Our crews clear old mines from beaches and shallow seabed, and divers still do the stretch through the surf. We want a remotely operated, four-track amphibious crawler that takes detection sensors and a tool from the beach into the water; our own yard will build it.

1. Two vehicles a year.
2. It works in sand, shells and salt water down to 300 m, at -5 to 40 °C, sealed to IP68.
3. It carries 700 kg of tools under its body, at the front or at the rear. Tool frames will be made to suit it.
4. It drives at 0.4 m/s or more, climbs 30° with that load, turns within a 6 m radius and crosses a 150 mm step.
5. While surveying, its body stays level on slopes of 15°, along or across.
6. It carries seven field electrodes, ahead and at the sides, and two magnetometers behind, at least 1.5 m apart. All have M8 threaded feet. Meeting a stone must not break them.
7. It runs from our present winch and cable: 22 mm armoured umbilical, 3,000 V, optical fibres, 20 kW at most. The winch keeps a pull of 1.5 kN on the cable. A snag must not tear out the electrical connections.
8. If the supply fails, it stops and holds on a 30° slope with its load.
9. With its outlying parts taken off, it passes a container door 2.34 m wide and 2.28 m high. Our quay crane lifts 3 t.
10. Our yard welds and machines marine gear. We have no moulds or casting patterns, and two fitters with a hoist do all service ashore.

**Design reasoning**

## What the slope and the load ask

I design for 2,200 kg plus 700 kg of tools, or 28.4 kN.

- **Climb:** 28.4 kN × sin 30° = 14.2 kN of pull, before the sand's resistance and the winch's 1.5 kN.
- **Worst corner:** a tool at the front station (685 mm ahead of the middle) puts 16.3 kN on the front pair. On broken ground one track may carry it all.
- **Levelling:** 15° along a 2,300 mm wheelbase is 616 mm of height between front and rear tracks.
- **Depth:** 300 m is 30 bar.

## Four tracks inside a container door

The door sets a gauge of 1,670 mm with 330 mm pads. That leaves 1,340 mm between the tracks, which rules the suspension.

| Choice | Taken | Rejected, and why |
|---|---|---|
| Suspension | Leading and trailing wishbones, 1,025 mm long: ±18° gives the 616 mm | Transverse arms have about 0.5 m of room and would swing ±38° |
| Steering | Each track on a kingpin, ±12° | Skid steering: at a friction of 1 the tracks resist with 28.4 × 1.15 = 33 kN m; the drives give 11.7 × 1.67 = 20 |
| Final drive | Chain, 13:24 | Motor straight on the sprocket: 500 N m / 0.158 m × 4 = 12.7 kN, under the 14.2 needed |
| Power | One electric pump, oil at sea pressure | Twelve electric drives, each with its own electronics to keep dry at 30 bar |

Seven road rollers at 175 mm pitch spread the laden weight over 4 × 1.05 × 0.33 m, about 20 kPa.

## Pull, speed and brakes

A 180 cc motor at 190 bar gives about 500 N m. Through 13:24 that is 920 N m at the sprocket and 5.8 kN per track, so 23 kN in all. At 180°/s the belt runs at 0.5 m/s and the four motors take 40 l/min; the pump gives 48. The chain pulls 920 / 0.097 = 9.5 kN against a breaking load of 60.

Each motor has a 900 N m spring-applied brake. Four hold 4 × 900 × 24/13 / 0.158 = 42 kN.

## Holding the body level

A wishbone and a parallel link keep each kingpin upright. The worst corner needs 16.3 × 1.025 = 16.7 kN m, and at the 2,500 kg that the pieces sum up to, 17.7 × 1.025 = 18.1. A levelling cylinder of 63 mm bore would push 59 kN on a lever of at least 0.31 m: 18 kN m, with nothing to spare. So the bore is 70 mm, which gives 73 kN and 22.6 kN m. The floor plate ends 7 mm short of the cylinders' valve blocks.

The worst corner bends the 100 × 150 × 6 box to 16.3 kN × 665 mm / 93 cm³ = 117 MPa. The track stands 505 mm outboard of the wishbone, which twists the box to 51 MPa; together that is √(117² + 3 × 51²) = 147 of 355, with the welds' fatigue still to be worked out. Chassis plates 204 mm apart turn the same twist into 40 kN at each end of the wishbone pin, and the cylinder's push adds up to 18. The hollow 50 mm pin then bends to 58 kN × 31.5 mm / 11.5 cm³ = 159 MPa, against a yield of about 205 for 316. That margin of 1.3 is too thin, so the wishbone pins are turned from duplex 1.4462, which yields at about 450. So are the cylinders' pins: at full push the 30 mm ones at the levelling bend to 36.5 kN × 14.3 mm / 2.65 cm³ = 197 MPa, the 20 mm ones at the steering to 18.7 kN × 10.8 mm / 0.785 cm³ = 257. At 2,500 kg the box and the wishbone pins bear 9% more.

Drooping wishbones draw the two tracks of a side together. Steel heels under the pivots meet at 14.5° of droop each, before the grousers can touch. If the controller doesn't stop the cylinders first, their full push presses the heels together with 73 × 0.37 / 0.115 = 235 kN. The heel plates then bear 185 MPa of 355, the wishbone pins 337 of 450.

Each track rocks ±20° on a 70 mm stub axle, without a motor. A peg in a polyurethane buffer ends the travel.

## Steering under load

A 50/25 cylinder pulls 28 kN on 170 mm, about 4.6 kN m at full lock. Scrubbing on the spot with the tool in front takes 8.1 kN × 0.40 m = 3.2. Full drive pull adds 5.8 × 0.285 = 1.7. Together they exceed the cylinder, and on broken ground one track's scrub alone may: 16.3 × 0.40 = 6.5. So the cylinder must grow; until then the driver eases the drive while steering at a standstill, and on broken ground steers only while rolling.

## Keeping sand and sea out

The controller and the transformer sit in two aluminium housings, 380 mm outside with walls of 15 mm at the seals: 3 MPa × 190 / 15 = 38 MPa. They would buckle at 2 × 69,000 / 0.89 × (15 / 365)³ = 10.8 MPa. Their blind caps, 38 mm thick, bend to 1.24 × 3 MPa × (175 / 38)² = 79 MPa. Drives, junction boxes and termination box are filled instead. Chain cases and drive bearings hold oil at 0.5 bar over the sea, behind mechanical face seals. Rollers are pumped full of grease through their axles.

## Sensors that give way

Two outriggers hang on plain pins, rest on stops and rise with the ground. Electrodes and magnetometers hang on polyurethane tendons, which should fold at about 100 N. The two front whiskers stand on close-wound spring bases.

## What two a year asks of each piece

| Pieces | Material | Process and its demand |
|---|---|---|
| Chassis, wishbones, uprights | Steel S355 | Laser-cut plate and sawn box, welded; bores honed afterwards |
| Knuckles | Steel S355 | Turned from sawn blocks |
| Track side plates | Aluminium 6061 | Laser cut, bolted to axles and housings |
| 188 grouser pads | Aluminium 6063 | One hollow extrusion, sawn and drilled |
| Rollers, idlers | Acetal | Turned |
| Axles, pins, drive shafts | Stainless 316; wishbone and cylinder pins duplex 1.4462 | Turned; axles and shaft seats ground |
| Chain wheels | 42CrMo4 | Laser cut, broached, hardened |
| Pressure housings | Aluminium 6061 | Turned, two O-rings per cap |
| Upper frame, deck | Aluminium 6061 | Sawn box section, welded; sleeves where bolts pass |

Belts, chains, motors, cylinders, valves, bearings, face seals and the power unit are bought. Ten zinc anodes are to protect the mixed metals; their life isn't worked out yet.

## Umbilical, hoses and leads

The winch pulls on a steel tow beam through a weak link that parts at 4 kN. Beyond it the cable is slack, and its armour is potted in a socket ahead of the termination box. A pull cord stops drives and winch when the link parts.

Two hoses and a lead reach every cylinder and motor, and each motor has a drain hose too. Those that go out to the tracks lie along the wishbones at the front and hang in free loops at the rear.

## Build and service

1. Weld and paint the steelwork, stencil "tools off first" beside each lifting eye, hone the bores and shrink in the stub axles.
2. Pin on levelling cylinders, wishbones, uprights, links, knuckles and steering cylinders.
3. Build each track unit on its inner plate, lever on the endless belt and slide the unit onto its axle.
4. Mount hydraulics, rear deck, housings, side arms, upper frame and outriggers.
5. Run the lines, fill and bleed.

With the belt off, a roller comes out between the side plates once its two end bolts are drawn. Four jacking screws push a housing cap off its O-rings.

## Check against the brief

| Need | Verdict |
|---|---|
| Two a year | Met for what the yard makes: no moulds or patterns; but the pads need one extrusion die, and a maker must confirm that he has the belt's mould |
| 300 m, IP68 | Housing stress met, 79 of about 240 MPa; seals to be pressure tested, and run in sand and shells |
| -5 to 40 °C | To be tested; first work out how long it drives ashore before the heat switch trips |
| 700 kg, front or rear | Met: four 30 mm pins at either station, 1.7 kN × 18 mm / 2.65 cm³ = 12 MPa of 205 each |
| 0.4 m/s | Met: 0.5 m/s |
| 30° laden | Pull met at 2,500 kg, 23 against 31.4 × sin 30° + 1.5 = 17.2 kN, with 6 left for the sand's resistance; grip in sand to be tested: it must reach 17.2 / 27.2 = 0.63, and loose sand gives about 0.6, so please say what the slope is made of |
| 6 m radius | To be tested: 1.15 / tan 12° = 5.4 m at the middle with all tracks at 12°, but the inner ones scrub; free of scrub it is 5.96 m, and 6.9 at the outer tracks. If the 6 m is meant there, the lock must grow |
| 150 mm step | Lowest steel between the tracks is 172 mm up; climbing to be tested |
| Level on 15° | Travel met: about 20° along and across, at its ends; push met with a tool on broken ground, 22.6 against 18.1 kN m at 2,500 kg |
| Sensors | Met for number, spacing (1.8 m) and M8 feet; folding to be tested |
| 20 kW | To be measured: driving takes 40 l/min at the pump's 200 bar, or 13.3 kW of oil; if pump and motor lose a quarter, that is 17.8 kW, and the transformer may add 2. At full ratings, 18 kW and 2 kVA, nothing is left for losses, so the controller works out the oil's power from pump pressure and speeds, and throttles the track valves at 13 kW: 13 / 0.75 + 2 = 19.3 kW on the cable; that costs a little speed at full pull, and more while cylinders move too |
| Winch pull, snag | The weak link holds 1.5 kN and parts at 4; a snag is to be tested |
| Hold on 30° | Brakes met, 42 against 17.2 kN; grip in sand to be tested |
| Door | Met: about 2.07 × 2.05 m without outriggers, side arms, bail and cable guide |
| 3 t crane | Met with the tools off, at the 2,500 kg that the pieces sum up to; to be weighed |
| Two fitters with a hoist | To be tested: the power unit alone weighs 135 kg |

Weak spots that stay open:

- Summed piece by piece, the mass comes nearer 2,500 kg. The crane then lifts it only with the tools off, and it widens the steering shortfall. With a tool left on it would weigh 3,200 kg, and an overload cut-out may trip only at 1.1 times the crane's 3 t. So "tools off first" is stencilled beside each lifting eye. A mark stops no lift, so the sling also needs a load cell with an alarm.
- Tracks cannot lean sideways. On a 15° side slope a pad must dig in by 330 × tan 15° = 88 mm to bear fully. On hard ground it stands on its edge; stub axle and rollers must be reckoned for that.
- The magnetometers hang about 0.3 m behind the rear grousers, close to the steel in belts and motors. Their readings need correction; what error you allow is to be agreed.
- Full reverse pull loads an idler with 2 × 5.8 = 11.7 kN. The tensioner is set near 10, so the belt may slacken. Either the controller limits reverse pull to 5 kN a track, or the setting must rise.
- Only the controller keeps a track that is raised, rocked and steered at once off the chassis. A mechanical stop must be added; none is in the model yet.

The power limit must work before the first drive, and the lifting eyes must be marked and the sling given its load cell before the first lift.

design.py (build123d, millimetres) builds the pieces and their assembly, and ends with product, the parts list, where each made piece names the folder of its shop programs. Part 1 of 7:

FILE: design.py
"""Four-track amphibious mine countermeasure crawler. The front is -x, the left side -y."""
import re
from collections import defaultdict
from contextlib import contextmanager
from math import acos, asin, atan, atan2, cos, degrees, dist, hypot, pi, radians, sin, tan, tau
from typing import NamedTuple

from build123d import *


X, Y, Z = Vector(1, 0, 0), Vector(0, 1, 0), Vector(0, 0, 1)
PITCH = {3: 0.5, 4: 0.7, 6: 1, 8: 1.25, 10: 1.5, 12: 1.75, 16: 2, 20: 2.5}
CLEAR = {3: 3.4, 4: 4.5, 6: 6.6, 8: 9, 10: 11, 12: 13.5, 16: 17.5, 20: 21}
SLEEVES = {8: (14, 2.5), 10: (16, 2.5), 12: (20, 3), 20: (25, 2)}  # crush sleeves by bolt: tube and wall
RUN, PRESS, LUG_PLAY = 0.08, 0.09, 0.4  # off a running shaft, on a bush pressed into acetal, on a pin's hole in a welded lug
BOUGHT_BUSH_FIT = (0.05, 0.06)  # ISO 4379 bushes, s6 outside and E6 inside: pressed in, they close by 0.04 and run with 0.1


class Bore(NamedTuple):
    """A drilled hole. With a pitch it is tapped to its depth; a blind one ends in the drill's point."""
    at: tuple
    along: Vector
    d: float
    depth: float
    pitch: float = 0
    blind: bool = False
    reamed: bool = False
    sleeve_for: int = 0


class Section(NamedTuple):
    """Stock: a box (w, h, wall), a flat bar (w, h), a tube (w, 0, wall) or a round bar (w)."""
    w: float
    h: float = 0
    wall: float = 0


class Bar(NamedTuple):
    """A sawn length along z, mitred about y."""
    section: Section
    length: float
    holes: tuple = ()
    mitres: tuple = (0, 0)
    spot: tuple = ()


class Bent(NamedTuple):
    """Rod or tube bent in the side view: straights, and between them (angle, radius), counter-clockwise positive."""
    d: float
    wall: float
    start: tuple
    angle: float
    moves: tuple
    threads: tuple = ()


def tapped(at, along, d, depth, blind=True, pitch=0):
    return Bore(tuple(at), along, d, depth, pitch or PITCH[d], blind)


def polar(r, angle, centre=(0, 0)):
    return centre[0] + r * cos(radians(angle)), centre[1] + r * sin(radians(angle))


def ring(r, count, first=0, centre=(0, 0)):
    return [polar(r, first + 360 * k / count, centre) for k in range(count)]


def heading(angle):
    """A direction in the side view: 0 is +x, 90 is up."""
    return Vector(cos(radians(angle)), 0, sin(radians(angle)))


def at_y(point, y):
    return point[0], y, point[1]


def crush_proof(section, hole):
    """Where a bolt passes a hollow bar, its hole takes a welded-in sleeve."""
    bolt = next((m for m in SLEEVES if section.wall and hole.d == CLEAR[m]), 0)
    return hole._replace(d=SLEEVES[bolt][0], sleeve_for=bolt) if bolt else hole


def crush_sleeve(bolt, length):
    return Bar(Section(SLEEVES[bolt][0], 0, SLEEVES[bolt][1]), length)


def across(section, z, d, x=0):
    """A hole through both walls of a bar, along y."""
    depth = section.h or section.w
    return crush_proof(section, Bore((x, depth / 2, z), -Y, d, depth))


def through(section, z, d, y=0):
    """A hole through both walls of a bar, along x."""
    return crush_proof(section, Bore((section.w / 2, y, z), -X, d, section.w))


def flooded(section, length, holes=(), mitres=(0, 0), spot=()):
    """A welded hollow bar: a hole lets the weld's gas out and the sea in."""
    return Bar(section, length, (*holes, through(section, round(0.4 * length), 6 if section.w < 50 else 8)), mitres, spot)


def strut(section, start, end, first_face, last_face, holes=()):
    """A hollow bar between two points, mitred to the faces that it meets; its place goes with it."""
    axis = Vector(end) - Vector(start)
    way = axis.normalized()
    side = max((face - way * face.dot(way) for face in (first_face, last_face)), key=lambda v: v.length).normalized()
    mitres = tuple(-degrees(atan(face.dot(side) / face.dot(way))) for face in (first_face, last_face))
    return flooded(section, axis.length, holes, mitres, (start, way, side))


def tangents(circles):
    """For circles (x, z, r), taken counter-clockwise: where a taut line meets each and how far it wraps it. r < 0 is a hollow."""
    normals = [atan2(b[1] - a[1], b[0] - a[0]) - acos((a[2] - b[2]) / dist(a[:2], b[:2])) for a, b in zip(circles, [*circles[1:], circles[0]])]
    return [(c, normals[k - 1], (normals[k] - normals[k - 1]) % tau if c[2] >= 0 else -((normals[k - 1] - normals[k]) % tau)) for k, c in enumerate(circles)]


def rim(circle, angle):
    return circle[0] + circle[2] * cos(angle), circle[1] + circle[2] * sin(angle)


def grown(circles, by):
    return [(x, z, r + by) for x, z, r in circles]


def spaced(circles, count, shift=0.0):
    """Even steps (x, z, outward angle) round a belt, counted from the first wheel's +x side."""
    wraps, legs = tangents(circles), []
    for (circle, first, sweep), (after, angle, _) in zip(wraps, [*wraps[1:], wraps[0]]):
        legs += [(circle, first, sweep, circle[2] * sweep), (circle, first + sweep, 0, dist(rim(circle, angle), rim(after, angle)))]
    total, steps = sum(leg[3] for leg in legs), []
    for k in range(count):
        s = ((-wraps[0][1] % tau) * circles[0][2] + (k + shift) * total / count) % total
        for circle, first, sweep, length in legs:
            if s <= length:
                angle, run = first + sweep * s / length, 0 if sweep else s
                x, z = rim(circle, angle)
                steps.append((x - run * sin(angle), z + run * cos(angle), degrees(angle)))
                break
            s -= length
    return steps


def threads(holes):
    return [{"male": False, "d": h.d, "pitch": h.pitch, "from": list(h.at), "to": list(Vector(h.at) + h.along * h.depth)} for h in holes if h.pitch]


def stud(d, length, pitch, start=0):
    return [{"male": True, "d": d, "pitch": pitch, "from": [0, 0, start], "to": [0, 0, start - length]}]


# ---------------------------------------------------------------- Sizes: vehicle
WHEELBASE, GAUGE, ROCK_Z = 2300, 1670, 380
# Within this range the chassis stays level through 20 deg of pitch or roll.
LEVEL_RANGE, STEER_RANGE, ROCK_RANGE, RECOIL, STEP_ANGLE = (-25, 20), 12, 20, 40, 12

# ---------------------------------------------------------------- Sizes: track unit (x from its rocking pin, y from the belt's middle, inboard positive)
PAD_W, PAD_L, PAD_T, PADS = 330, 84, 8, 47
GROUSER_H, GROUSER_BASE, GROUSER_WALL = 38, 42, 4
PAD_SCREWS = [(-8, y) for y in (-70, 70)]  # near the pad's middle, in the belt's steel core
BELT_W, BELT_T = 200, 24
POCKET_L, POCKET_W = 54, 40
LUG_H, LUG_BASE, LUG_TOP, LUG_Y = 28, 40, 16, (22, 44)
RUN_Z = GROUSER_H + PAD_T + BELT_T
ROLLER_R, ROLLER_PITCH, ROAD_ROLLERS = 70, 175, 7
ROAD = [((k - (ROAD_ROLLERS - 1) / 2) * ROLLER_PITCH, RUN_Z + ROLLER_R) for k in range(ROAD_ROLLERS)]
CARRIERS = [(x, 528) for x in (430, -30, -470)]
IDLER, IDLER_R = (-760, 255), 170
TAKE_UP = 20  # the idler's slot runs on this far, for a belt that has stretched by 1%
SPROCKET_R, SPROCKET_TEETH, SPROCKET_T, TOOTH_H = 146, 11, 20, 21
SPROCKET = (760, RUN_Z + SPROCKET_R)
BELT_WHEELS = [(*SPROCKET, SPROCKET_R), (*CARRIERS[0], ROLLER_R), (*CARRIERS[-1], ROLLER_R), (*IDLER, IDLER_R), (*ROAD[0], ROLLER_R)]
PAD_SEATS = [(*polar(BELT_T / 2, a, (x, z)), a) for x, z, a in spaced(grown(BELT_WHEELS, BELT_T / 2), PADS, 0.5)]
PAD_HOLES = [Bore((x, y, 0), Z, CLEAR[8], PAD_T) for x, y in PAD_SCREWS]
BELT_HOLES = [tapped(Vector(x, v, z) + heading(a + 90) * u, -heading(a), 8, 15, False) for x, z, a in PAD_SEATS for u, v in PAD_SCREWS]
GROUSER_TIP = (PAD_L - GROUSER_BASE) / 2
GROUSER = [(PAD_L / 2 - GROUSER_BASE, PAD_T), (PAD_L / 2, PAD_T), (GROUSER_TIP + 3, PAD_T + GROUSER_H), (GROUSER_TIP - 3, PAD_T + GROUSER_H)]
PAD_SECTION = [(-PAD_L / 2, 0), (PAD_L / 2, 0), *GROUSER[1:], GROUSER[0], (-PAD_L / 2, PAD_T)]
PAD_VOID = [(GROUSER[0][0] + 2 * GROUSER_WALL, PAD_T), (GROUSER[1][0] - 2 * GROUSER_WALL, PAD_T), (GROUSER_TIP, GROUSER_H + PAD_T - 2 * GROUSER_WALL)]

FRAME_IN, SIDE_T, DOUBLER_T = 85, 10, 12
FRAME_OUT = FRAME_IN + SIDE_T
DOUBLER_OUT = FRAME_OUT + DOUBLER_T
NOSE, LOBE_R, SCALLOP_R, SCALLOP_Z = (-750, 250, 115), 42, 60, 82
TENSION_WINDOW = ((-510, 286), 200, 92)
WINDOW = [(-555, 382, 12), (-410, 382, 12), (-410, 438, 12), (-478, 438, 12)]
SLOT, PORTHOLE = ((-328, 380), 140, 34), ((-202, 390), 65)
PORTHOLE_RING = ring(50, 4, 45, PORTHOLE[0])
LEAD_HOLE, OIL_HOLE = (610, 410), (660, 365)
WASH_HOLES = [(385, 240), (605, 250), (40, 230)]  # sand is hosed out through the inner plate
TILT_SENSOR_AT, TILT_SENSOR, TILT_SCREWS = (350, 460), (60, 36, 22), (-22, 22)  # it tells the controller how far the unit has rocked
SIGHT_HOLES, OUTER_SIGHT_HOLE = [((-112, 495), 40), ((-795, 325), 30)], ((-110, 255), 28)
SMALL_GROMMET, DECK_GROMMET, FLOOR_GROMMET, WEB_GROMMET = (16, SIDE_T), (50, 5), (110, 5), (130, 10)  # hole and plate
DOUBLER = [(-655, 228, 15), (-280, 228, 15), (0, ROCK_Z, 78), (-490, 455, 15), (-655, 395, 15)]

AXLE_D, BUSH_SEAT, FLANGE_SINK = 30, 36, 5
# Flanged bushes: bore, seat, length, flange, its thickness
ROLLER_BUSH, LINK_BUSH, ARM_BUSH, ROCK_BUSH = (AXLE_D, BUSH_SEAT, 30, 46, 11.5), (30, 36, 12.5, 46, 2.5), (50, 60, 40, 75, 6), (70, 80, 45, 90, 5)


def wheel_bore(half):
    """The seats of two roller bushes, whose flanges are sunk."""
    r = ROLLER_BUSH[3] / 2 + 0.1
    mouth = [(r, half), (r, half - FLANGE_SINK), (BUSH_SEAT / 2, half - FLANGE_SINK, 1)]
    return [*mouth, *((r, -z, *edge) for r, z, *edge in mouth[::-1])]


ROLLER_HALF, ROLLER_RIM, ROLLER_WAIST = 76, 48, 32
ROLLER = [(ROLLER_R, -ROLLER_HALF, 2), (ROLLER_R, -ROLLER_RIM), (ROLLER_WAIST, -ROLLER_RIM),
          (ROLLER_WAIST, ROLLER_RIM), (ROLLER_R, ROLLER_RIM), (ROLLER_R, ROLLER_HALF, 2), *wheel_bore(ROLLER_HALF)]
IDLER_HUB, IDLER_RIM = 42, 18
IDLER_WHEEL = [(36, -IDLER_HUB), (54, -IDLER_RIM), (IDLER_R, -IDLER_RIM, 3), (IDLER_R, IDLER_RIM, 3), (54, IDLER_RIM), (36, IDLER_HUB), *wheel_bore(IDLER_HUB)]
# Each wheel is pumped full of grease through its axle, so the sea finds no air to squeeze. A lip seal in each bush runs on the ground axle,
# lip outward, and lets old grease out; before it a V-ring wipes a thrust washer, which is clamped tight against the axle's end.
LIP_SEAL, LIP_D = (AXLE_D, 40, 7), AXLE_D - 0.1  # DIN 3760
V_RING, THRUST_WASHER = [(22.4, 0), (28, 0), (28, 3.3), (25, 4.4), (28, 6.2), (28, 7), (22.4, 4.5)], (60, 2)
# The shanks of two fitted bolts carry a roller's axle: when they are drawn, the roller comes out between the side plates.
FIT_D, FIT_L, FIT_HOLE, AXLE_BOLT_L, AXLE_BOLT_HEAD, GREASE_WAY = 13, 19, 13.1, 40, (22, 8), 5


def flanged(bore, seat, length, flange, t, press=PRESS, play=0):
    inner, outer = (bore + play) / 2, (seat + press) / 2
    return [(inner, -length), (outer, -length, 0.5), (outer, 0), (flange / 2, 0), (flange / 2, t), (inner, t, min(0.4 * t, 2))]


def rod(d, start, end, chamfer=1):
    return [(0, start), (d / 2, start, chamfer), (d / 2, end, chamfer), (0, end)]


def sleeve(bore, d, start, end, chamfer=0.5):
    return [(bore / 2, start, chamfer), (d / 2, start, chamfer), (d / 2, end, chamfer), (bore / 2, end, chamfer)]


def both_ends(half, d, depth, places=((0, 0),)):
    return [tapped((x, y, way * half), -way * Z, d, depth) for way in (1, -1) for x, y in places]


def axle_ends(half):
    return [*(Bore((0, 0, way * half), -way * Z, FIT_D, 15, blind=True) for way in (1, -1)), *both_ends(half, 12, 37)]


def grease_ways(half, z):
    """The outer tapping hole runs on to a cross hole between the bushes."""
    return [Bore((0, 0, half), -Z, 10.3, half - z + GREASE_WAY / 2, blind=True), Bore((AXLE_D / 2, 0, z), -X, 3, AXLE_D / 2 - 2, blind=True)]


SEAL_FLOOR = ROLLER_BUSH[4] - LIP_SEAL[2]
SEALED_BUSH = [*flanged(*ROLLER_BUSH)[:-1], (LIP_SEAL[1] / 2, ROLLER_BUSH[4], 0.5), (LIP_SEAL[1] / 2, SEAL_FLOOR), (AXLE_D / 2, SEAL_FLOOR, 0.5)]
AXLE_BOLT = [(0, -AXLE_BOLT_L), (6, -AXLE_BOLT_L, 1), (6, -FIT_L), ((FIT_D - RUN) / 2, 1 - FIT_L), ((FIT_D - RUN) / 2, 0), (0, 0)]
GREASE_BOLT_HOLES = [tapped((0, 0, AXLE_BOLT_HEAD[1]), -Z, 6, 8, False), Bore((0, 0, AXLE_BOLT_HEAD[1]), -Z, GREASE_WAY, AXLE_BOLT_L + AXLE_BOLT_HEAD[1])]
ROLLER_AXLE_HALF, IDLER_AXLE_HALF = FRAME_IN - THRUST_WASHER[1], FRAME_OUT + 0.5
ROLLER_AXLE, ROLLER_AXLE_HOLES, ROLLER_AXLE_WAYS = rod(AXLE_D - RUN, -ROLLER_AXLE_HALF, ROLLER_AXLE_HALF), axle_ends(ROLLER_AXLE_HALF), grease_ways(ROLLER_AXLE_HALF, 30)
FORK_IN, FORK_T, RAM_Z = 74, 10, 287
# The idler's V-rings wipe its spacers, which O-rings seal on the axle.
SPACER_L, AXLE_RING, AXLE_GROOVE, AXLE_RING_Y = FORK_IN - IDLER_HUB + FLANGE_SINK - ROLLER_BUSH[4] - 0.5, (26, 2), (26.8, 2.7), 66
IDLER_SPACER = [(AXLE_D / 2, 0, 1), (20, 0, 0.5), (20, SPACER_L - 3), (THRUST_WASHER[0] / 2, SPACER_L - 3, 0.5), (THRUST_WASHER[0] / 2, SPACER_L, 0.5), (AXLE_D / 2, SPACER_L, 1)]
AXLE_GROOVES = [(s * AXLE_RING_Y - AXLE_GROOVE[1] / 2, s * AXLE_RING_Y + AXLE_GROOVE[1] / 2) for s in (-1, 1)]
PLAIN_AXLE, IDLER_AXLE_HOLES, IDLER_AXLE_WAYS = rod(AXLE_D - RUN, -IDLER_AXLE_HALF, IDLER_AXLE_HALF), axle_ends(IDLER_AXLE_HALF), grease_ways(IDLER_AXLE_HALF, 5)
IDLER_AXLE = [*PLAIN_AXLE[:2], *((d / 2, z) for a, b in AXLE_GROOVES for d, z in ((AXLE_D - RUN, a), (AXLE_GROOVE[0], a), (AXLE_GROOVE[0], b), (AXLE_D - RUN, b))), *PLAIN_AXLE[2:]]
BRIDGE_X, BRIDGE_BOLTS, BULKHEAD_X, BULKHEAD_BOLTS = -510, (-16, 16), -255, (-22, 22)
BRIDGE = Bar(Section(60, 40), 2 * FORK_IN, (through(Section(60, 40), FORK_IN, CLEAR[12]), *(tapped((x, 0, z), way, 10, 23) for x in BRIDGE_BOLTS for z, way in ((0, Z), (2 * FORK_IN, -Z)))))
BULKHEAD = Bar(Section(30, 80), 2 * FRAME_IN, (through(Section(30, 80), FRAME_IN, CLEAR[12]), *(tapped((0, y, z), way, 12, 26) for y in BULKHEAD_BOLTS for z, way in ((0, Z), (2 * FRAME_IN, -Z)))))
RAM_BARREL_L, RAM_D, RAM_ROD_D, RAM_ROD_L = 160, 60, 30, 120
RAM_HOLES, RAM_ROD_HOLES = [tapped((0, 0, 0), Z, 12, 24)], [tapped((0, 0, 0), Z, 12, 24)]
END_CAP_T = 6
END_CAP = sleeve(CLEAR[12], 50, 0, END_CAP_T)

PIVOT_D, PIVOT_SPIGOT, PIVOT_BOLTS, PIVOT_WAIST = 150, 100, ring(63, 4, 45), (104, 48)
PIVOT_END = [(PIVOT_WAIST[0] / 2, PIVOT_WAIST[1]), (PIVOT_D / 2, PIVOT_WAIST[1]), (PIVOT_D / 2, FRAME_IN, 1), (PIVOT_SPIGOT / 2, FRAME_IN), (PIVOT_SPIGOT / 2, DOUBLER_OUT, 1), (ROCK_BUSH[1] / 2, DOUBLER_OUT, 1)]
PIVOT_HOUSING = [*((r, -z, *edge) for r, z, *edge in PIVOT_END[::-1]), *PIVOT_END]
PIVOT_HOLES = both_ends(FRAME_IN, 10, 26, PIVOT_BOLTS)
STUB_HALF = DOUBLER_OUT + ROCK_BUSH[4] + 0.5
ROCK_CAP_T = 25
ROCK_CAP = [(CLEAR[16] / 2, 0, 0.5), (43, 0, 0.5), (43, 3), (52, 3, 0.5), (52, ROCK_CAP_T, 3), (18, ROCK_CAP_T, 0.5), (18, 14), (CLEAR[16] / 2, 14)]
# The rocking stop holds a quarter of the laden weight on the tip of the track, 6 kN m: its peg passes the inner plate and is bolted to the outer.
PEG_R, PEG_ANGLE, PEG_D, PEG_NECK, STOP_Y, STOP_T = 185, 242, 50, 36, 130, 20
# Its buffer is polyurethane bonded between two steel sleeves, which spread the 32 kN to 9 MPa; a cap clamps the inner sleeve.
BUFFER_SEAT, BUFFER_D, BUFFER_L = 45, 75, 60
BUFFER = [(BUFFER_SEAT / 2, 0, 1), (BUFFER_SEAT / 2 + 4, 0), (BUFFER_SEAT / 2 + 4, 3), (BUFFER_D / 2, 3, 1), (BUFFER_D / 2, BUFFER_L - 3, 1), (BUFFER_SEAT / 2 + 4, BUFFER_L - 3),
          (BUFFER_SEAT / 2 + 4, BUFFER_L), (BUFFER_SEAT / 2, BUFFER_L, 1)]
PEG_AT, BUFFER_START = polar(PEG_R, PEG_ANGLE, (0, ROCK_Z)), FRAME_IN + STOP_Y - BUFFER_L / 2
PEG_L = BUFFER_START + BUFFER_L - 0.5
PEG = [(0, 0), (PEG_NECK / 2, 0, 1), (PEG_NECK / 2, 110), (PEG_D / 2, 140), (PEG_D / 2, BUFFER_START), ((BUFFER_SEAT - RUN) / 2, BUFFER_START), ((BUFFER_SEAT - RUN) / 2, PEG_L, 1.5), (0, PEG_L)]
PEG_HOLES = [tapped((0, 0, 0), Z, 12, 24), tapped((0, 0, PEG_L), -Z, 16, 30)]
TRACK_ANODE, ANODE_BOLTS, ANODE_T = (500, 340), (-45, 45), 20

# ---------------------------------------------------------------- Sizes: track drive
# Chain case and bearings are full of oil, kept 0.5 bar over the sea. The faces of motor, housings, seal carriers and hub that stand in it are bedded on flange sealant.
CHAIN_PITCH, CHAIN_ROLLER, CHAIN_LINKS, CHAIN_Y = 25.4, 15.88, 62, -124  # ISO 606 16B-1
CHAIN_INSIDE, CHAIN_WIDTH, CHAIN_HEIGHT = 17, 36.1, 21  # the connecting link stands 5.4 further out, toward the case's floor
SMALL_TEETH, LARGE_TEETH, CHAIN_WHEEL_T = 13, 24, 15
CHAIN_SPAN, CHAIN_SLOPE, SEAT_PLAY = 550, 13.5, 0.35
CASE_R, CASE_NOSE_R, CASE_H = 130, 90, 64
CASE_WALL, CASE_FLOOR, GASKET_T, GASKET_GAP = 14, 10, 2, 1.7
CASE_SIDE, CASE_TAPER, CASE_FACE = (CASE_R + CASE_NOSE_R) / 2, degrees(asin((CASE_R - CASE_NOSE_R) / CHAIN_SPAN)), FRAME_OUT + GASKET_GAP + CASE_H
MOTOR = polar(CHAIN_SPAN, 180 - CHAIN_SLOPE, SPROCKET)


def on_case(point):
    return polar(point[1], 90 - CHAIN_SLOPE, polar(point[0], -CHAIN_SLOPE, SPROCKET))


def at_strand(side, out, along=0):
    """A point of the case by its upper or lower wall: square to the wall from the case's middle, and along it toward the motor."""
    x, y = polar(along, 180 + CASE_TAPER, polar(out, 90 + CASE_TAPER, (-CHAIN_SPAN / 2, 0)))
    return x, side * y


# A shoe on each strand takes up the slack, so the drive reverses without a snatch; their screws have travel for 1% of wear.
SHOE_FACE, SHOE_SOLE, SHOE_POCKET, SHOE_SCREW_L = 73, 80, 8, 70
SHOE_BAR = Section(20, 50)
SHOE_L = SHOE_SOLE + SHOE_BAR.w
SHOE = Bar(SHOE_BAR, SHOE_L, (Bore((SHOE_BAR.w / 2, 0, SHOE_L / 2), -X, 12.2, SHOE_POCKET),), (-45, 45))
SHOE_BENDS = [[(*on_case(at_strand(side, SHOE_FACE + 1, side * s * SHOE_SOLE / 2)), -CHAIN_HEIGHT / 2 - 1) for s in (-1, 1)] for side in (1, -1)]
CHAIN_WHEELS = [(*SPROCKET, LARGE_TEETH * CHAIN_PITCH / tau), *SHOE_BENDS[0], (*MOTOR, SMALL_TEETH * CHAIN_PITCH / tau), *SHOE_BENDS[1]]
CHAIN_RISE = (0.1, 0.35)  # links are chords, so the rollers ride this much further out on the large and on the small wheel
CHAIN_ROLLERS = [(*polar(CHAIN_RISE[x < SPROCKET[0] - CHAIN_SPAN / 2], a, (x, z)), a) for x, z, a in spaced(CHAIN_WHEELS, CHAIN_LINKS)]
MOTOR_PHASE = min(CHAIN_ROLLERS)[2]
WHEEL_IN, WHEEL_OUT = -CHAIN_Y - CHAIN_WHEEL_T / 2, -CHAIN_Y + CHAIN_WHEEL_T / 2
MOTOR_D, MOTOR_L, MOTOR_SPIGOT, MOTOR_BOLTS = 170, 235, 90, ring(60, 4, 45)
SENSOR_THREAD, PRESSURE_SENSOR = (10, 1), (17, 8, (19, 40))  # a pressure sensor's thread; its hexagon and body
MOTOR_GAUGE_PORT = tapped((MOTOR_D / 2 - 16, 0, 20 - MOTOR_L), -X, SENSOR_THREAD[0], 10, pitch=SENSOR_THREAD[1])  # on the brake's shuttle valve: the higher of A and B
MOTOR_HOLES = [*(tapped((x, y, 0), -Z, 12, 24) for x, y in MOTOR_BOLTS), MOTOR_GAUGE_PORT]
MOTOR_PORTS, MOTOR_PORT_L = (-45, -15, 15, 45), 16  # A, B, case drain, encoder
MOTOR_SHAFT_HOLES = [tapped((0, 0, WHEEL_OUT - FRAME_IN - 0.5), -Z, 12, 28)]
SPLINE, SPLINE_PLAY = (8, 36, 42, 7), 0.2  # ISO 14: ribs, root, tip and width, and a sliding fit
MOTOR_SHAFT_D, SHAFT_HEXAGON = 45, 43  # the hexagon drives through chain wheel and hub together
SHAFT_D, SHAFT_BODY, SHAFT_SEAT, SHAFT_FLANGE, SHAFT_FLANGE_T = 50, 60, 65, 116, 16
SPROCKET_BOLTS, SPROCKET_DOWELS, DOWEL = ring(46, 6, 30), ring(46, 3), (10, 35)
BEARING = (SHAFT_D, 90, 23)  # ISO 15 22210, spherical rollers: they follow the side plates and don't push them apart
BEARING_IN, HOUSING_IN, HOUSING_D, HOUSING_SPIGOT, HOUSING_BOLTS = 58, 45, 150, 100, ring(63, 4, 45)
# Mechanical face seals, as on an excavator's final drive: two lapped rings of hard iron run on each other, pressed by their rubber cones, and nothing rubs on the shaft.
# Each half lies in a seat with a floor, behind a labyrinth. Bore, seat, fitted width
SHAFT_SEAL, HUB_SEAL, SEAL_GAP = (82, 100, 22), (104, 125, 18), 2
SHAFT_SEAL_SEAT, HUB_SEAL_SEAT = ((seal[2] - SEAL_GAP) / 2 for seal in (SHAFT_SEAL, HUB_SEAL))
CARRIER_IN, CARRIER_OUT, CARRIER_D, CARRIER_SEAT, HOUSING_NOSE = SPROCKET_T / 2 + SHAFT_FLANGE_T, HOUSING_IN - SEAL_GAP, 124, SHAFT_BODY + 0.07, (112, 7)
SEAL_CARRIER = [(SHAFT_BODY / 2, CARRIER_IN, 0.5), (CARRIER_D / 2, CARRIER_IN, 2), (CARRIER_D / 2, HOUSING_IN + HOUSING_NOSE[1] - 1, 0.5), (HOUSING_NOSE[0] / 2 + 1, HOUSING_IN + HOUSING_NOSE[1] - 1, 0.5),
                (HOUSING_NOSE[0] / 2 + 1, CARRIER_OUT), (SHAFT_SEAL[1] / 2, CARRIER_OUT, 1), (SHAFT_SEAL[1] / 2, CARRIER_OUT - SHAFT_SEAL_SEAT), (SHAFT_BODY / 2, CARRIER_OUT - SHAFT_SEAL_SEAT)]
HUB_D, HUB_PILOT, SEAL_LIP = 100, 10, 108
HUB_L = CASE_FACE + SEAL_GAP + HUB_PILOT - WHEEL_OUT
SHAFT_END, JOURNAL, RING_SEAT = WHEEL_OUT + HUB_L - 0.5, SHAFT_D + 0.02, BEARING[1] - 0.02  # fits m5 and N7
RING_SHOULDER = 41
SHAFT_START = -BEARING_IN - BEARING[2] - 1
DRIVE_SHAFT = [(0, SHAFT_START), (JOURNAL / 2, SHAFT_START, 1), (JOURNAL / 2, -BEARING_IN), (CARRIER_SEAT / 2, -BEARING_IN, 1), (CARRIER_SEAT / 2, -CARRIER_IN),
               (SHAFT_FLANGE / 2, -CARRIER_IN, 1), (SHAFT_FLANGE / 2, -SPROCKET_T / 2, 1), (SHAFT_SEAT / 2, -SPROCKET_T / 2), (SHAFT_SEAT / 2, CARRIER_IN, 0.5),
               (CARRIER_SEAT / 2, CARRIER_IN), (CARRIER_SEAT / 2, BEARING_IN, 1), (JOURNAL / 2, BEARING_IN), (JOURNAL / 2, SHAFT_END, 1), (0, SHAFT_END)]
DRIVE_SHAFT_HOLES = [tapped((0, 0, SHAFT_END), -Z, 12, 24), *(tapped((x, y, -SPROCKET_T / 2), -Z, 10, SHAFT_FLANGE_T, False) for x, y in SPROCKET_BOLTS),
                     *(Bore((x, y, -SPROCKET_T / 2), -Z, DOWEL[0] - 0.02, SHAFT_FLANGE_T, reamed=True) for x, y in SPROCKET_DOWELS)]
SPROCKET_HOLES = [*(Bore((x, SPROCKET_T / 2, z), -Y, CLEAR[10], SPROCKET_T) for x, z in SPROCKET_BOLTS),
                  *(Bore((x, SPROCKET_T / 2, z), -Y, DOWEL[0] + 0.03, SPROCKET_T, reamed=True) for x, z in SPROCKET_DOWELS)]
HOUSING_BODY = [(RING_SHOULDER, FRAME_IN), (RING_SHOULDER, BEARING_IN + BEARING[2]), (RING_SEAT / 2, BEARING_IN + BEARING[2]), (RING_SEAT / 2, HOUSING_IN + SHAFT_SEAL_SEAT, 1),
                (SHAFT_SEAL[1] / 2, HOUSING_IN + SHAFT_SEAL_SEAT), (SHAFT_SEAL[1] / 2, HOUSING_IN, 1), (HOUSING_NOSE[0] / 2, HOUSING_IN, 0.5), (HOUSING_NOSE[0] / 2, HOUSING_IN + HOUSING_NOSE[1]),
                (HOUSING_D / 2, HOUSING_IN + HOUSING_NOSE[1], 1), (HOUSING_D / 2, FRAME_IN, 1), (HOUSING_SPIGOT / 2, FRAME_IN), (HOUSING_SPIGOT / 2, FRAME_OUT, 1)]
# The outer housing opens into the chain case; the inner one is closed.
BEARING_HOUSING, BLIND_HOUSING = [*HOUSING_BODY, (34, FRAME_OUT, 0.5), (34, FRAME_IN)], [*HOUSING_BODY, (0, FRAME_OUT), (0, FRAME_IN)]
# The housing stands turned by half its bolts' pitch: one oil port looks up and one forward, both onto the bearing's oil groove.
HOUSING_TURN, HOUSING_PORT_Y = 135, BEARING_IN + BEARING[2] / 2
HOUSING_PORTS = [((*polar(HOUSING_D / 2, a), HOUSING_PORT_Y), Vector(*polar(-1, a))) for a in (-45, 45)]
BEARING_HOUSING_HOLES = [*(tapped((*polar(hypot(*HOUSING_BOLTS[0]), 90 * k), FRAME_IN), -Z, 10, 23) for k in range(len(HOUSING_BOLTS))),
                         *(hole for at, way in HOUSING_PORTS for hole in (tapped(at, way, 12, 12, pitch=1.5), Bore(at, way, 5, (HOUSING_D - BEARING[1]) / 2 + 1)))]
CASE = [(0, 0, CASE_R), (-CHAIN_SPAN, 0, CASE_NOSE_R)]
SENSOR_SCREW = at_strand(1, CASE_SIDE - CASE_WALL / 2, -180)
CASE_SCREWS = [*(polar(CASE_R - CASE_WALL / 2, a) for a in (-60, 0, 60)), *(at_strand(side, CASE_SIDE - CASE_WALL / 2, s) for s in (-180, -60, 60, 180) for side in (-1, 1)),
               *(polar(CASE_NOSE_R - CASE_WALL / 2, a, CASE[1][:2]) for a in (-135, 135))]
FILL_PORT = tapped((*CASE[1][:2], CASE_H), -Z, 26, CASE_FLOOR, False, 1.5)
CHAIN_LANE = -CHAIN_Y - FRAME_OUT - GASKET_GAP
# Taper plugs at the highest and the lowest point of either hand bleed and drain it
CASE_VENTS = [tapped((*polar(r, s * a, (x, y)), CHAIN_LANE), Vector(*polar(-1, s * a)), 12, CASE_WALL + 1, False, 1.5) for (x, y, r), a in zip(CASE, (90 - CHAIN_SLOPE, 90 + CHAIN_SLOPE)) for s in (-1, 1)]
SHOE_TAPS = [tapped((*at_strand(s, CASE_SIDE), CHAIN_LANE), Vector(*polar(-1, s * (90 + CASE_TAPER))), 12, CASE_WALL, False) for s in (-1, 1)]
CASE_DOWEL, CASE_DOWELS = (6, 20), [at_strand(side, CASE_SIDE - CASE_WALL / 2, -240) for side in (-1, 1)]  # they centre the case's seal on the shaft
CASE_HOLES = [*(Bore((x, y, 0), Z, CLEAR[6], CASE_H) for x, y in CASE_SCREWS), FILL_PORT, *CASE_VENTS, *SHOE_TAPS,
              *(Bore((x, y, 0), Z, CASE_DOWEL[0] + 0.03, 12, blind=True, reamed=True) for x, y in CASE_DOWELS)]
SPEED_WHEEL_R, SPEED_WHEEL_T, NOTCHES, NOTCH, HUB_SCREWS = 115, 15, 8, (18, 14, 6), ring(38, 6, 30)
WHEEL_HUB = [(SHAFT_HEXAGON / 2 - 0.5, 0), ((HUB_D - RUN) / 2, 0, 0.5), ((HUB_D - RUN) / 2, HUB_L, 0.5), (SHAFT_HEXAGON / 2 - 0.5, HUB_L)]
WHEEL_HUB_HOLES = [Bore((x, y, HUB_L), -Z, CLEAR[8], HUB_L) for x, y in HUB_SCREWS]
SPEED_BOSS = (110, 20)
SENSOR_GAP = 1.5  # between the speed sensor and the wheel's rim
SPEED_WHEEL = [(CLEAR[12] / 2, HUB_PILOT), (HUB_D / 2, HUB_PILOT), (HUB_D / 2, HUB_SEAL_SEAT), (HUB_SEAL[1] / 2, HUB_SEAL_SEAT), (HUB_SEAL[1] / 2, 0, 1), (SPEED_WHEEL_R, 0, 0.5),
               (SPEED_WHEEL_R, SPEED_WHEEL_T, 0.5), (SPEED_BOSS[0] / 2 + 5, SPEED_WHEEL_T), (SPEED_BOSS[0] / 2, SPEED_BOSS[1]), (CLEAR[12] / 2, SPEED_BOSS[1])]
SPEED_WHEEL_HOLES = [Bore((x, y, SPEED_BOSS[1]), -Z, CLEAR[8], SPEED_BOSS[1] - HUB_PILOT) for x, y in HUB_SCREWS]
LARGE_WHEEL_HOLES = [tapped((x, CHAIN_WHEEL_T / 2, z), -Y, 8, CHAIN_WHEEL_T, False) for x, z in HUB_SCREWS]
BONDED_SEAL = (12.7, 19, 1.5)

# Bows over the belts: foot, lean, sizes of a leg
BOW_IN, BOW_T, BOW_R, BOW_PITCH = 185, 10, 17, 45
FRONT_BOW, FRONT_BOW_LEAN, FRONT_BOW_L, FRONT_BOW_TAIL = (-634, 345), 111, 290, 100
REAR_BOW, REAR_BOW_LEAN, REAR_BOW_L, REAR_BOW_KNEE, REAR_BOW_TIP = (490, 440), 53, 340, 255, (1144, 415)
FRONT_BOW_BOLTS, REAR_BOW_BOLTS = [FRONT_BOW, polar(BOW_PITCH, FRONT_BOW_LEAN, FRONT_BOW)], [REAR_BOW, polar(BOW_PITCH, REAR_BOW_LEAN, REAR_BOW)]
FRONT_BOW_TOP, REAR_BOW_TOP = polar(FRONT_BOW_L, FRONT_BOW_LEAN, FRONT_BOW), polar(REAR_BOW_L, REAR_BOW_LEAN, REAR_BOW)
BOW_BAR = Bar(Section(25), 2 * BOW_IN, (tapped((0, 0, 0), Z, 10, 23), tapped((0, 0, 2 * BOW_IN), -Z, 10, 23)))
BOW_HOLES = [tapped(at_y(p, SIDE_T / 2), -Y, 10, SIDE_T, False) for p in (*FRONT_BOW_BOLTS, *REAR_BOW_BOLTS)]
INNER_PLATE_HOLES = [*BOW_HOLES, *(tapped((TRACK_ANODE[0] + b, SIDE_T / 2, TRACK_ANODE[1]), -Y, 10, SIDE_T, False) for b in ANODE_BOLTS),
                     *(tapped((TILT_SENSOR_AT[0] + b, SIDE_T / 2, TILT_SENSOR_AT[1]), -Y, 6, SIDE_T, False) for b in TILT_SCREWS)]
OUTER_PLATE_HOLES = [*BOW_HOLES, *(tapped(at_y(on_case(p), SIDE_T / 2), -Y, 6, SIDE_T, False) for p in CASE_SCREWS),
                     *(Bore(at_y(on_case(p), SIDE_T / 2), -Y, CASE_DOWEL[0] - 0.02, SIDE_T, reamed=True) for p in CASE_DOWELS)]
SHORT_POST, LONG_POST = Bar(Section(22, 0, 5), BOW_IN - DOUBLER_OUT), Bar(Section(22, 0, 5), BOW_IN - FRAME_OUT)

# ---------------------------------------------------------------- Sizes: suspension (x from the vehicle's middle, y outboard)
ARM_PIVOT, ARM_END, LINK_DROP = (130, 480), (WHEELBASE / 2, ROCK_Z), 170
ARM_L, ARM_SLOPE = dist(ARM_PIVOT, ARM_END), degrees(atan2(ARM_END[1] - ARM_PIVOT[1], ARM_END[0] - ARM_PIVOT[0]))
ARM_Y, ARM_GAP, STEEL_T = 330, 97, 10  # plates that share a pin are welded on a gauge mandrel
INNER_Y, OUTER_Y = ARM_Y - ARM_GAP - STEEL_T / 2, ARM_Y + ARM_GAP + STEEL_T / 2
ARM_BOX, ARM_CHEEK_R, ARM_CHEEK_T, ARM_CHEEK_L, ARM_SETBACK, BOSS_D = Section(100, 150, 6), 58, 10, 200, 56, 80
ARM_END_T, LUG_PAD = 6, (170, 120)
# A wishbone that droops draws its track toward the other one of its side. Each has its whole range alone, but their heels meet under the pivots
# when both droop by HEEL_DROOP, or unevenly by about twice that in sum. So no steering, rocking or take-up brings the grousers together.
HEEL_DROOP, HEEL_DROP, HEEL_Y, HEEL_TAIL, HEEL_BAR = 14.5, 115, 62, 210, Bar(Section(15, 70), 145)
HEEL_TURN = HEEL_DROOP - ARM_SLOPE


def on_heel(behind, up=0):
    """A point of the wishbone, from the middle of its heel's face."""
    return polar(up - HEEL_DROP, HEEL_TURN + 90, polar(behind - ARM_PIVOT[0], HEEL_TURN))


HEEL_PLATE = [(ARM_SETBACK - ARM_END_T, -ARM_BOX.w / 2, 0), (ARM_SETBACK - ARM_END_T, 0, 0), (-ARM_SETBACK, 0, 0), *((*on_heel(HEEL_BAR.section.w, s * (HEEL_BAR.section.h / 2 - 5)), 0) for s in (1, -1)),
              (HEEL_TAIL, -ARM_BOX.w / 2 - 10, 0), (HEEL_TAIL, -ARM_BOX.w / 2, 0)]
ARM_BEAM = Bar(ARM_BOX, ARM_L - 2 * ARM_SETBACK)
BOSS_HALF = ARM_GAP - ARM_BUSH[4] - 0.5
ARM_BOSS = sleeve(ARM_BUSH[1], BOSS_D, -BOSS_HALF, BOSS_HALF, 1)
# The link takes the rocking stop's moment, 43 kN: two bars, tied by battens, straddle the inner plate and the inner cheek.
LINK_T, LINK_R, LINK_W, LINK_BATTENS = 12, 32, 36, 3
LINK_BATTEN = Bar(Section(25, STEEL_T + 2), 60)
LINK_Y = (LINK_BATTEN.section.h + LINK_T) / 2
LEVEL_FOOT, LEVEL_TOP, LEVEL_LUG_T, LEVEL_GAP = (360, 100), (490, 1250), 12, 32
CRANE_EYE, TIE_Z = ((0, 180), 32), 1345  # a four-leg sling lifts the vehicle by its towers, stencilled "tools off first"; a tie across each pair takes the legs' side pull
LEVEL_EYE = polar(LEVEL_FOOT[1], ARM_SLOPE + 90, polar(LEVEL_FOOT[0], ARM_SLOPE, ARM_PIVOT))
KINGPIN_Y, YOKE_GAP, YOKE_T, YOKE_R, YOKE_X, WEB_X, WEB_T = 550, 95, 25, 55, (-25, 100), 85, 15
YOKE_WINDOWS, YOKE_WINDOW_D = [(30, ARM_Y + s * 46) for s in (-1, 1)], 70
KNUCKLE_W, KNUCKLE_HALF = 100, YOKE_GAP - ARM_BUSH[4] - 0.5
KNUCKLE_BORE = [(ARM_BUSH[1] / 2 + 1, -KNUCKLE_HALF), (ARM_BUSH[1] / 2, 1 - KNUCKLE_HALF), (ARM_BUSH[1] / 2, KNUCKLE_HALF - 1), (ARM_BUSH[1] / 2 + 1, KNUCKLE_HALF)]
STEER_LEVER, STEER_ANCHOR_Y, STEER_GAP, STEER_EYE_R = 170, 288, 22, 24
# The stub axle has no weld. Its spigot is shrunk into a socket that is one piece with the knuckle, and pinned; scrub and pull bend the socket to 70 MPa.
SPIGOT_D, SHRINK, NECK_D, NECK_FLARE, NECK_DEPTH, COLLAR_D, STUB_DOWEL = 75, 0.07, 98, 10, 120, 88, (12, 90)
STUB_Y = GAUGE / 2 - KINGPIN_Y
NECK_END = STUB_Y - STOP_Y + STOP_T / 2
NECK_FLOOR = NECK_END - NECK_DEPTH
STUB_DOWEL_Y = NECK_FLOOR + 45
KNUCKLE_NECK = [(0, -KNUCKLE_W / 2), (KNUCKLE_W + 4, -KNUCKLE_W / 2), (KNUCKLE_W + 4, KNUCKLE_W / 2), (NECK_D / 2, KNUCKLE_W / 2, NECK_FLARE), (NECK_D / 2, NECK_END, 1),
                (SPIGOT_D / 2, NECK_END, 2), (SPIGOT_D / 2, NECK_FLOOR + 1), (SPIGOT_D / 2 - 0.3, NECK_FLOOR + 1), (SPIGOT_D / 2 - 0.3, NECK_FLOOR), (0, NECK_FLOOR)]
KNUCKLE_HOLES = [Bore((STUB_DOWEL_Y, 0, NECK_D / 2), -Z, STUB_DOWEL[0] - 0.02, NECK_D, reamed=True)]
STUB_AXLE = [(0, NECK_FLOOR + 2 - STUB_Y), ((SPIGOT_D + SHRINK) / 2, NECK_FLOOR + 2 - STUB_Y, 2), ((SPIGOT_D + SHRINK) / 2, NECK_END - STUB_Y, 1.5), (COLLAR_D / 2, NECK_END - STUB_Y, 0.5),
             (COLLAR_D / 2, -STUB_HALF, 0.5), ((ROCK_BUSH[0] - RUN) / 2, -STUB_HALF, 1.5), ((ROCK_BUSH[0] - RUN) / 2, STUB_HALF, 2), (0, STUB_HALF)]
STUB_AXLE_HOLES = [tapped((0, 0, STUB_HALF), -Z, 16, 30), Bore((SPIGOT_D / 2 + 1, 0, STUB_DOWEL_Y - STUB_Y), -X, STUB_DOWEL[0] - 0.02, SPIGOT_D + 2, reamed=True)]
# Cylinders: pin, eye radius, eye width, barrel's diameter, start and end, rod's diameter and length
LEVEL_CYLINDER, STEER_CYLINDER = (30, 32, LEVEL_GAP - 1, 80, 58, 530, 40, 510), (20, 22, STEER_GAP - 1, 62, 46, 182, 25, 165)


def gauge_port(sizes):
    """In a cylinder's valve block, behind its load-holding valves: the higher pressure of its two sides"""
    _, _, _, d, start, end, _, _ = sizes
    return tapped((0, d / 2 + 18, (start + end) / 2 - 52), -Y, SENSOR_THREAD[0], 10, pitch=SENSOR_THREAD[1])


def headed_pin(d, grip):
    """Its head lies under z = 0; a cap is bolted to its tip."""
    return [(0, -10), (d / 2 + 7, -10, 1), (d / 2 + 7, 0), ((d - RUN) / 2, 0), ((d - RUN) / 2, grip, 2), (0, grip)]


def shoulder_pin(d, grip, thread):
    """A lock nut seats on its shoulder, behind the thread's relief."""
    relief, pitch = thread / 2 - 0.75 * PITCH[thread], PITCH[thread]
    return [(0, -6), (d / 2 + 6, -6, 1), (d / 2 + 6, 0), ((d - RUN) / 2, 0), ((d - RUN) / 2, grip, 0.5), (relief, grip), (relief, grip + 2 * pitch),
            (thread / 2, grip + 2 * pitch), (thread / 2, grip + 1.5 * thread, 1.5), (0, grip + 1.5 * thread)]


ARM_GRIP, KINGPIN_GRIP, STEER_GRIP, LEVEL_GRIP, HINGE_GRIP = 2 * (ARM_GAP + STEEL_T), 2 * (YOKE_GAP + YOKE_T), STEER_GAP + 2 * STEEL_T, LEVEL_GAP + 2 * LEVEL_LUG_T, 88
SHORT_HINGE_GRIP, REAR_HINGE_PLAY = 74.5, 1.5  # a deck rail, a washer, one lug and the play that a weldment needs
HINGE_PLAY, LINK_GRIP = 1, 2 * (LINK_Y + LINK_T / 2 + LINK_BUSH[4] + 0.5)
PIN_FLAT, KEEPER = 26, Bar(Section(12, 10), 40)  # a bar welded beside the flat on its head keeps a pin from turning
PIN_HOLLOW = Bore((0, 0, -10), Z, 25, 165, blind=True)
ARM_PIN, ARM_PIN_HOLES = headed_pin(ARM_BUSH[0], ARM_GRIP), [tapped((0, 0, ARM_GRIP), -Z, 16, 30), PIN_HOLLOW]
KINGPIN, KINGPIN_HOLES = headed_pin(ARM_BUSH[0], KINGPIN_GRIP), [tapped((0, 0, KINGPIN_GRIP), -Z, 16, 30)]
CLEVIS_PIN, LEVEL_PIN, HINGE_PIN = shoulder_pin(20, STEER_GRIP, 16), shoulder_pin(30, LEVEL_GRIP, 20), shoulder_pin(20, HINGE_GRIP + HINGE_PLAY, 16)
LINK_PIN, SHORT_HINGE_PIN = shoulder_pin(LINK_BUSH[0], LINK_GRIP, 20), shoulder_pin(20, SHORT_HINGE_GRIP, 16)
WASHERS = {10: (10.5, 20, 2), 20: (21, 37, 3)}  # ISO 7089
PIN_CAP_T = 10
PIN_CAP = sleeve(CLEAR[16], 68, 0, PIN_CAP_T, 1)

# ---------------------------------------------------------------- Sizes: chassis
CHASSIS_Z, BOX80, BOX60, BOX40 = 865, Section(80, 80, 4), Section(60, 60, 4), Section(40, 40, 3)
CHASSIS_TOP = CHASSIS_Z + BOX80.w
FRAME_Y, LONG_HALF, SHORT_HALF = 600, 630, 450
TOWER_HALF = 120
LONG_BEAMS = (-900, -LEVEL_TOP[0] + TOWER_HALF, LEVEL_TOP[0] - TOWER_HALF, LEVEL_TOP[0] + TOWER_HALF)
POD_R, POD_BORE, POD_HALF, POD_CAP_T, BAND_D = 190, 350, 360, 30, 10
BAND_R = POD_R + BAND_D / 2
FRONT_POD, REAR_POD, SADDLE_Y, REAR_SADDLE_Y = (-1722, 1003), (940, 1254), 320, 170
LONG_BEAM = Bar(BOX80, 2 * LONG_HALF, tuple(through(BOX80, LONG_HALF + y, CLEAR[12]) for y in (-FRAME_Y, FRAME_Y)))
SHORT_BEAM = Bar(BOX80, 2 * SHORT_HALF, tuple(through(BOX80, SHORT_HALF + y, CLEAR[10]) for y in (-REAR_SADDLE_Y, REAR_SADDLE_Y)))
DECK_BOX, DECK_STUDS = Section(40, 60, 3), (-100, 100)
# The umbilical pulls on a tow beam, by a stocking and a weak link; from there to the guide it is slack. The beam lies on the right outer plate.
TOW_BOX, TOW_X, WEAK_LINK_X, CORD_SWITCH_X = Section(80, 60, 4), (REAR_POD[0] - BAND_R + BOX80.w / 2, 2250), 2220, 1850
TAIL_HALF = OUTER_Y - STEEL_T / 2 - 7
TOW_Y = TAIL_HALF + TOW_BOX.h / 2
TOW_BEAM = Bar(TOW_BOX, TOW_X[1] - TOW_X[0], tuple(through(TOW_BOX, x - TOW_X[0], CLEAR[bolt]) for x, bolt in ((WEAK_LINK_X, 12), (CORD_SWITCH_X, 8))))
WEAK_LINK, CORD_SWITCH = (40, 36, 18), (44, 50)  # diameter, height, and the link's eye
TAIL_BEAM = Bar(BOX80, 2 * TAIL_HALF, (*(through(BOX80, TAIL_HALF + y, CLEAR[10]) for y in (-REAR_SADDLE_Y, REAR_SADDLE_Y)),
                                       *(across(BOX80, TAIL_HALF + y, CLEAR[12], (DECK_BOX.w - BOX80.w) / 2) for y in DECK_STUDS)))
TOWER_TIE = Bar(BOX80, 2 * (ARM_Y + LEVEL_GAP / 2 + LEVEL_LUG_T + 9))
SPINE_X, MANIFOLD_X, MANIFOLD_BOLTS, DECK_BOLT_X = (-1450, 1700), 1350, (-100, 100), 1660
JUNCTION, JUNCTION_BOLTS, OUTLETS, OUTLET_L = (220, 100, 50), (-40, 40), [(k - 4.5) * 20 for k in range(10)], 12
OIL_PORTS = (-80, 80)

JUNCTION_HOLES = [tapped((x, 0, 0), Z, 8, 22) for x in JUNCTION_BOLTS]
FRONT_JUNCTION_X, GEAR_JUNCTION_X, VALVE_JUNCTION_X, DECK_JUNCTION_X = -1120, 490, 1900, 2080
SPINE = Bar(BOX80, SPINE_X[1] - SPINE_X[0], (*(through(BOX80, x - SPINE_X[0], CLEAR[12]) for x in (*(MANIFOLD_X + b for b in MANIFOLD_BOLTS), DECK_BOLT_X)),
                                             *(through(BOX80, x + b - SPINE_X[0], CLEAR[8]) for x in (FRONT_JUNCTION_X, GEAR_JUNCTION_X) for b in JUNCTION_BOLTS)))
NOSE_X, NOSE_Z = (-1945, -1190), CHASSIS_Z - BOX80.w - BOX60.w / 2
NOSE_BEAM = Bar(BOX60, NOSE_X[1] - NOSE_X[0])
BEARER_HALF, BEARER_Z = 350, NOSE_Z + BOX60.w / 2 + BOX40.w / 2
POD_BEARER = Bar(BOX40, 2 * BEARER_HALF, tuple(through(BOX40, BEARER_HALF + y, CLEAR[10]) for y in (-SADDLE_Y, SADDLE_Y)))
# The front outrigger hinges between the front tracks, where its hanger stays above a slope of 20 deg.
FRONT_HINGE, HINGE_STOP_R, HINGE_HOLE, HANGER_TOE = (-900, 320), 100, 20 + LUG_PLAY, 35
HANGER = Bar(BOX60, CHASSIS_Z - BOX80.w - FRONT_HINGE[1] + HANGER_TOE, tuple(across(BOX60, HANGER_TOE + r, 20.5) for r in (0, HINGE_STOP_R)))
ANODES, ANODE_Z = (-460, 295, 700), 835
SIDE_POST_X, SIDE_POST_BOLTS, PROBE_X, PROBE_BOLTS = -30, (520, 760), 55, (520, 590)
OUTER_CHASSIS_HOLES = [tapped((x, STEEL_T / 2, z), -Y, 10, STEEL_T, False) for x, z in
                       [*((a + b, ANODE_Z) for a in ANODES for b in ANODE_BOLTS), *((SIDE_POST_X, z) for z in SIDE_POST_BOLTS), *((PROBE_X, z) for z in PROBE_BOLTS)]]
OUTER_CHASSIS = [(-950, CHASSIS_Z, 0), (-930, 770, 20), (-790, 560, 30), (-565, 550, 20), (-515, 770, -30), (-440, 770, -30), (-390, 430, 20), (-345, 430, 20), (-230, 400, -60),
                 (-ARM_PIVOT[0], ARM_PIVOT[1], 55), (0, 390, -80), (*ARM_PIVOT, 55), (410, 485, 20), (460, 770, -30), (550, 770, -30), (600, 620, 20), (1030, 670, 20), (1050, CHASSIS_Z, 0)]
OUTER_WINDOWS = [[(-328, 625, 12), (-215, 625, 12), (-175, 662, 8), (-328, 765, 10)], [(-85, 705, 10), (-85, 788, 10), (-195, 788, 8)],
                 [(-755, 615, 20), (-620, 605, 20), (-630, 680, 30), (-725, 670, 35)], [(110, 670, 20), (195, 670, 20), (195, 775, 20), (110, 775, 20)]]
INNER_CHASSIS = [(-950, CHASSIS_Z, 0), (-930, 790, 20), (-400, 580, -40), *((s * ARM_PIVOT[0], ARM_PIVOT[1] - LINK_DROP, 45) for s in (-1, 1)), (400, 580, -40), (930, 790, 20), (950, CHASSIS_Z, 0)]
HOSE_WINDOW, LIGHT_WINDOW, LOW_WINDOW = (240, 720), (640, 775), (255, 560)
PLATE_WINDOWS = [(90, 620), (90, 765), (400, 745)]
# A tool hangs under the spine by four lugs, each pinned to the inside of an inner plate, at the front or the rear station. The pins go in from between the plates;
# with no tool on, a spacer stands in each lug's place.
TOOL_EYES, TOOL_PIN_D, TOOL_LUG_T = [(520, 705), (850, 815)], 30, 25
TOOL_GRIP = STEEL_T + TOOL_LUG_T + 0.5
TOOL_PIN, TOOL_SPACER = shoulder_pin(TOOL_PIN_D, TOOL_GRIP, 20), sleeve(TOOL_PIN_D + LUG_PLAY, 45, 0, TOOL_LUG_T)
TOOL_X, TOOL_Z = (sum(values) / len(TOOL_EYES) for values in zip(*TOOL_EYES))
# Webs across the middle take the wishbones' side loads from the four plates to the spine.
WEB_FOOT, SIDE_WEB_FOOT, WEB_WINDOWS = 420, 470, [(s * y, z) for y, z in ((72, 545), (130, 700)) for s in (-1, 1)]
FLOOR_X, FLOOR_HALF, FLOOR_T = (-930, 400), 265, FLOOR_GROMMET[1]
FLOOR_WAYS, EARTH_BOLT = [(x, s * y) for x, y in ((240, 130), (-LEVEL_TOP[0], 200)) for s in (-1, 1)], (-60, -230)
FLOOR_WINDOWS = [(-310, -200, -70, 70), (-110, 320, -70, 70), (-840, -670, -85, 85)]
POWER_X, POWER_FEET, MOUNT_D, MOUNT_T = -240, [(x, y) for x in (-220, 90) for y in (-105, 105)], 60, 35
MOUNT_HOLE = [tapped((0, 0, MOUNT_T), -Z, 12, 17)]
RESERVOIR_X, RESERVOIR_FEET, FILTER_AT = -755, [(x, y) for x in (-50, 50) for y in (-130, 130)], (90, -160)
POWER_HOLES, RESERVOIR_HOLES = ([tapped((x, y, 0), Z, 12, depth) for x, y in feet] for feet, depth in ((POWER_FEET, 24), (RESERVOIR_FEET, 28)))
FOOT_HOLE, BASE_HOLE = [tapped((0, 0, 0), Z, 12, 28)], [tapped((0, 0, 0), Z, 8, 22)]

# Valve pack: four-way screw-in valves on both flanks, with B, P, A and T from thread to nose. A gallery P runs above each row and feeds it by plugged
# cross drillings, T runs down the middle, and ports A and B open underneath
MANIFOLD, VALVE_PITCH, VALVE_Z, GALLERY_Z = (280, 200, 100), 46, -50, -25
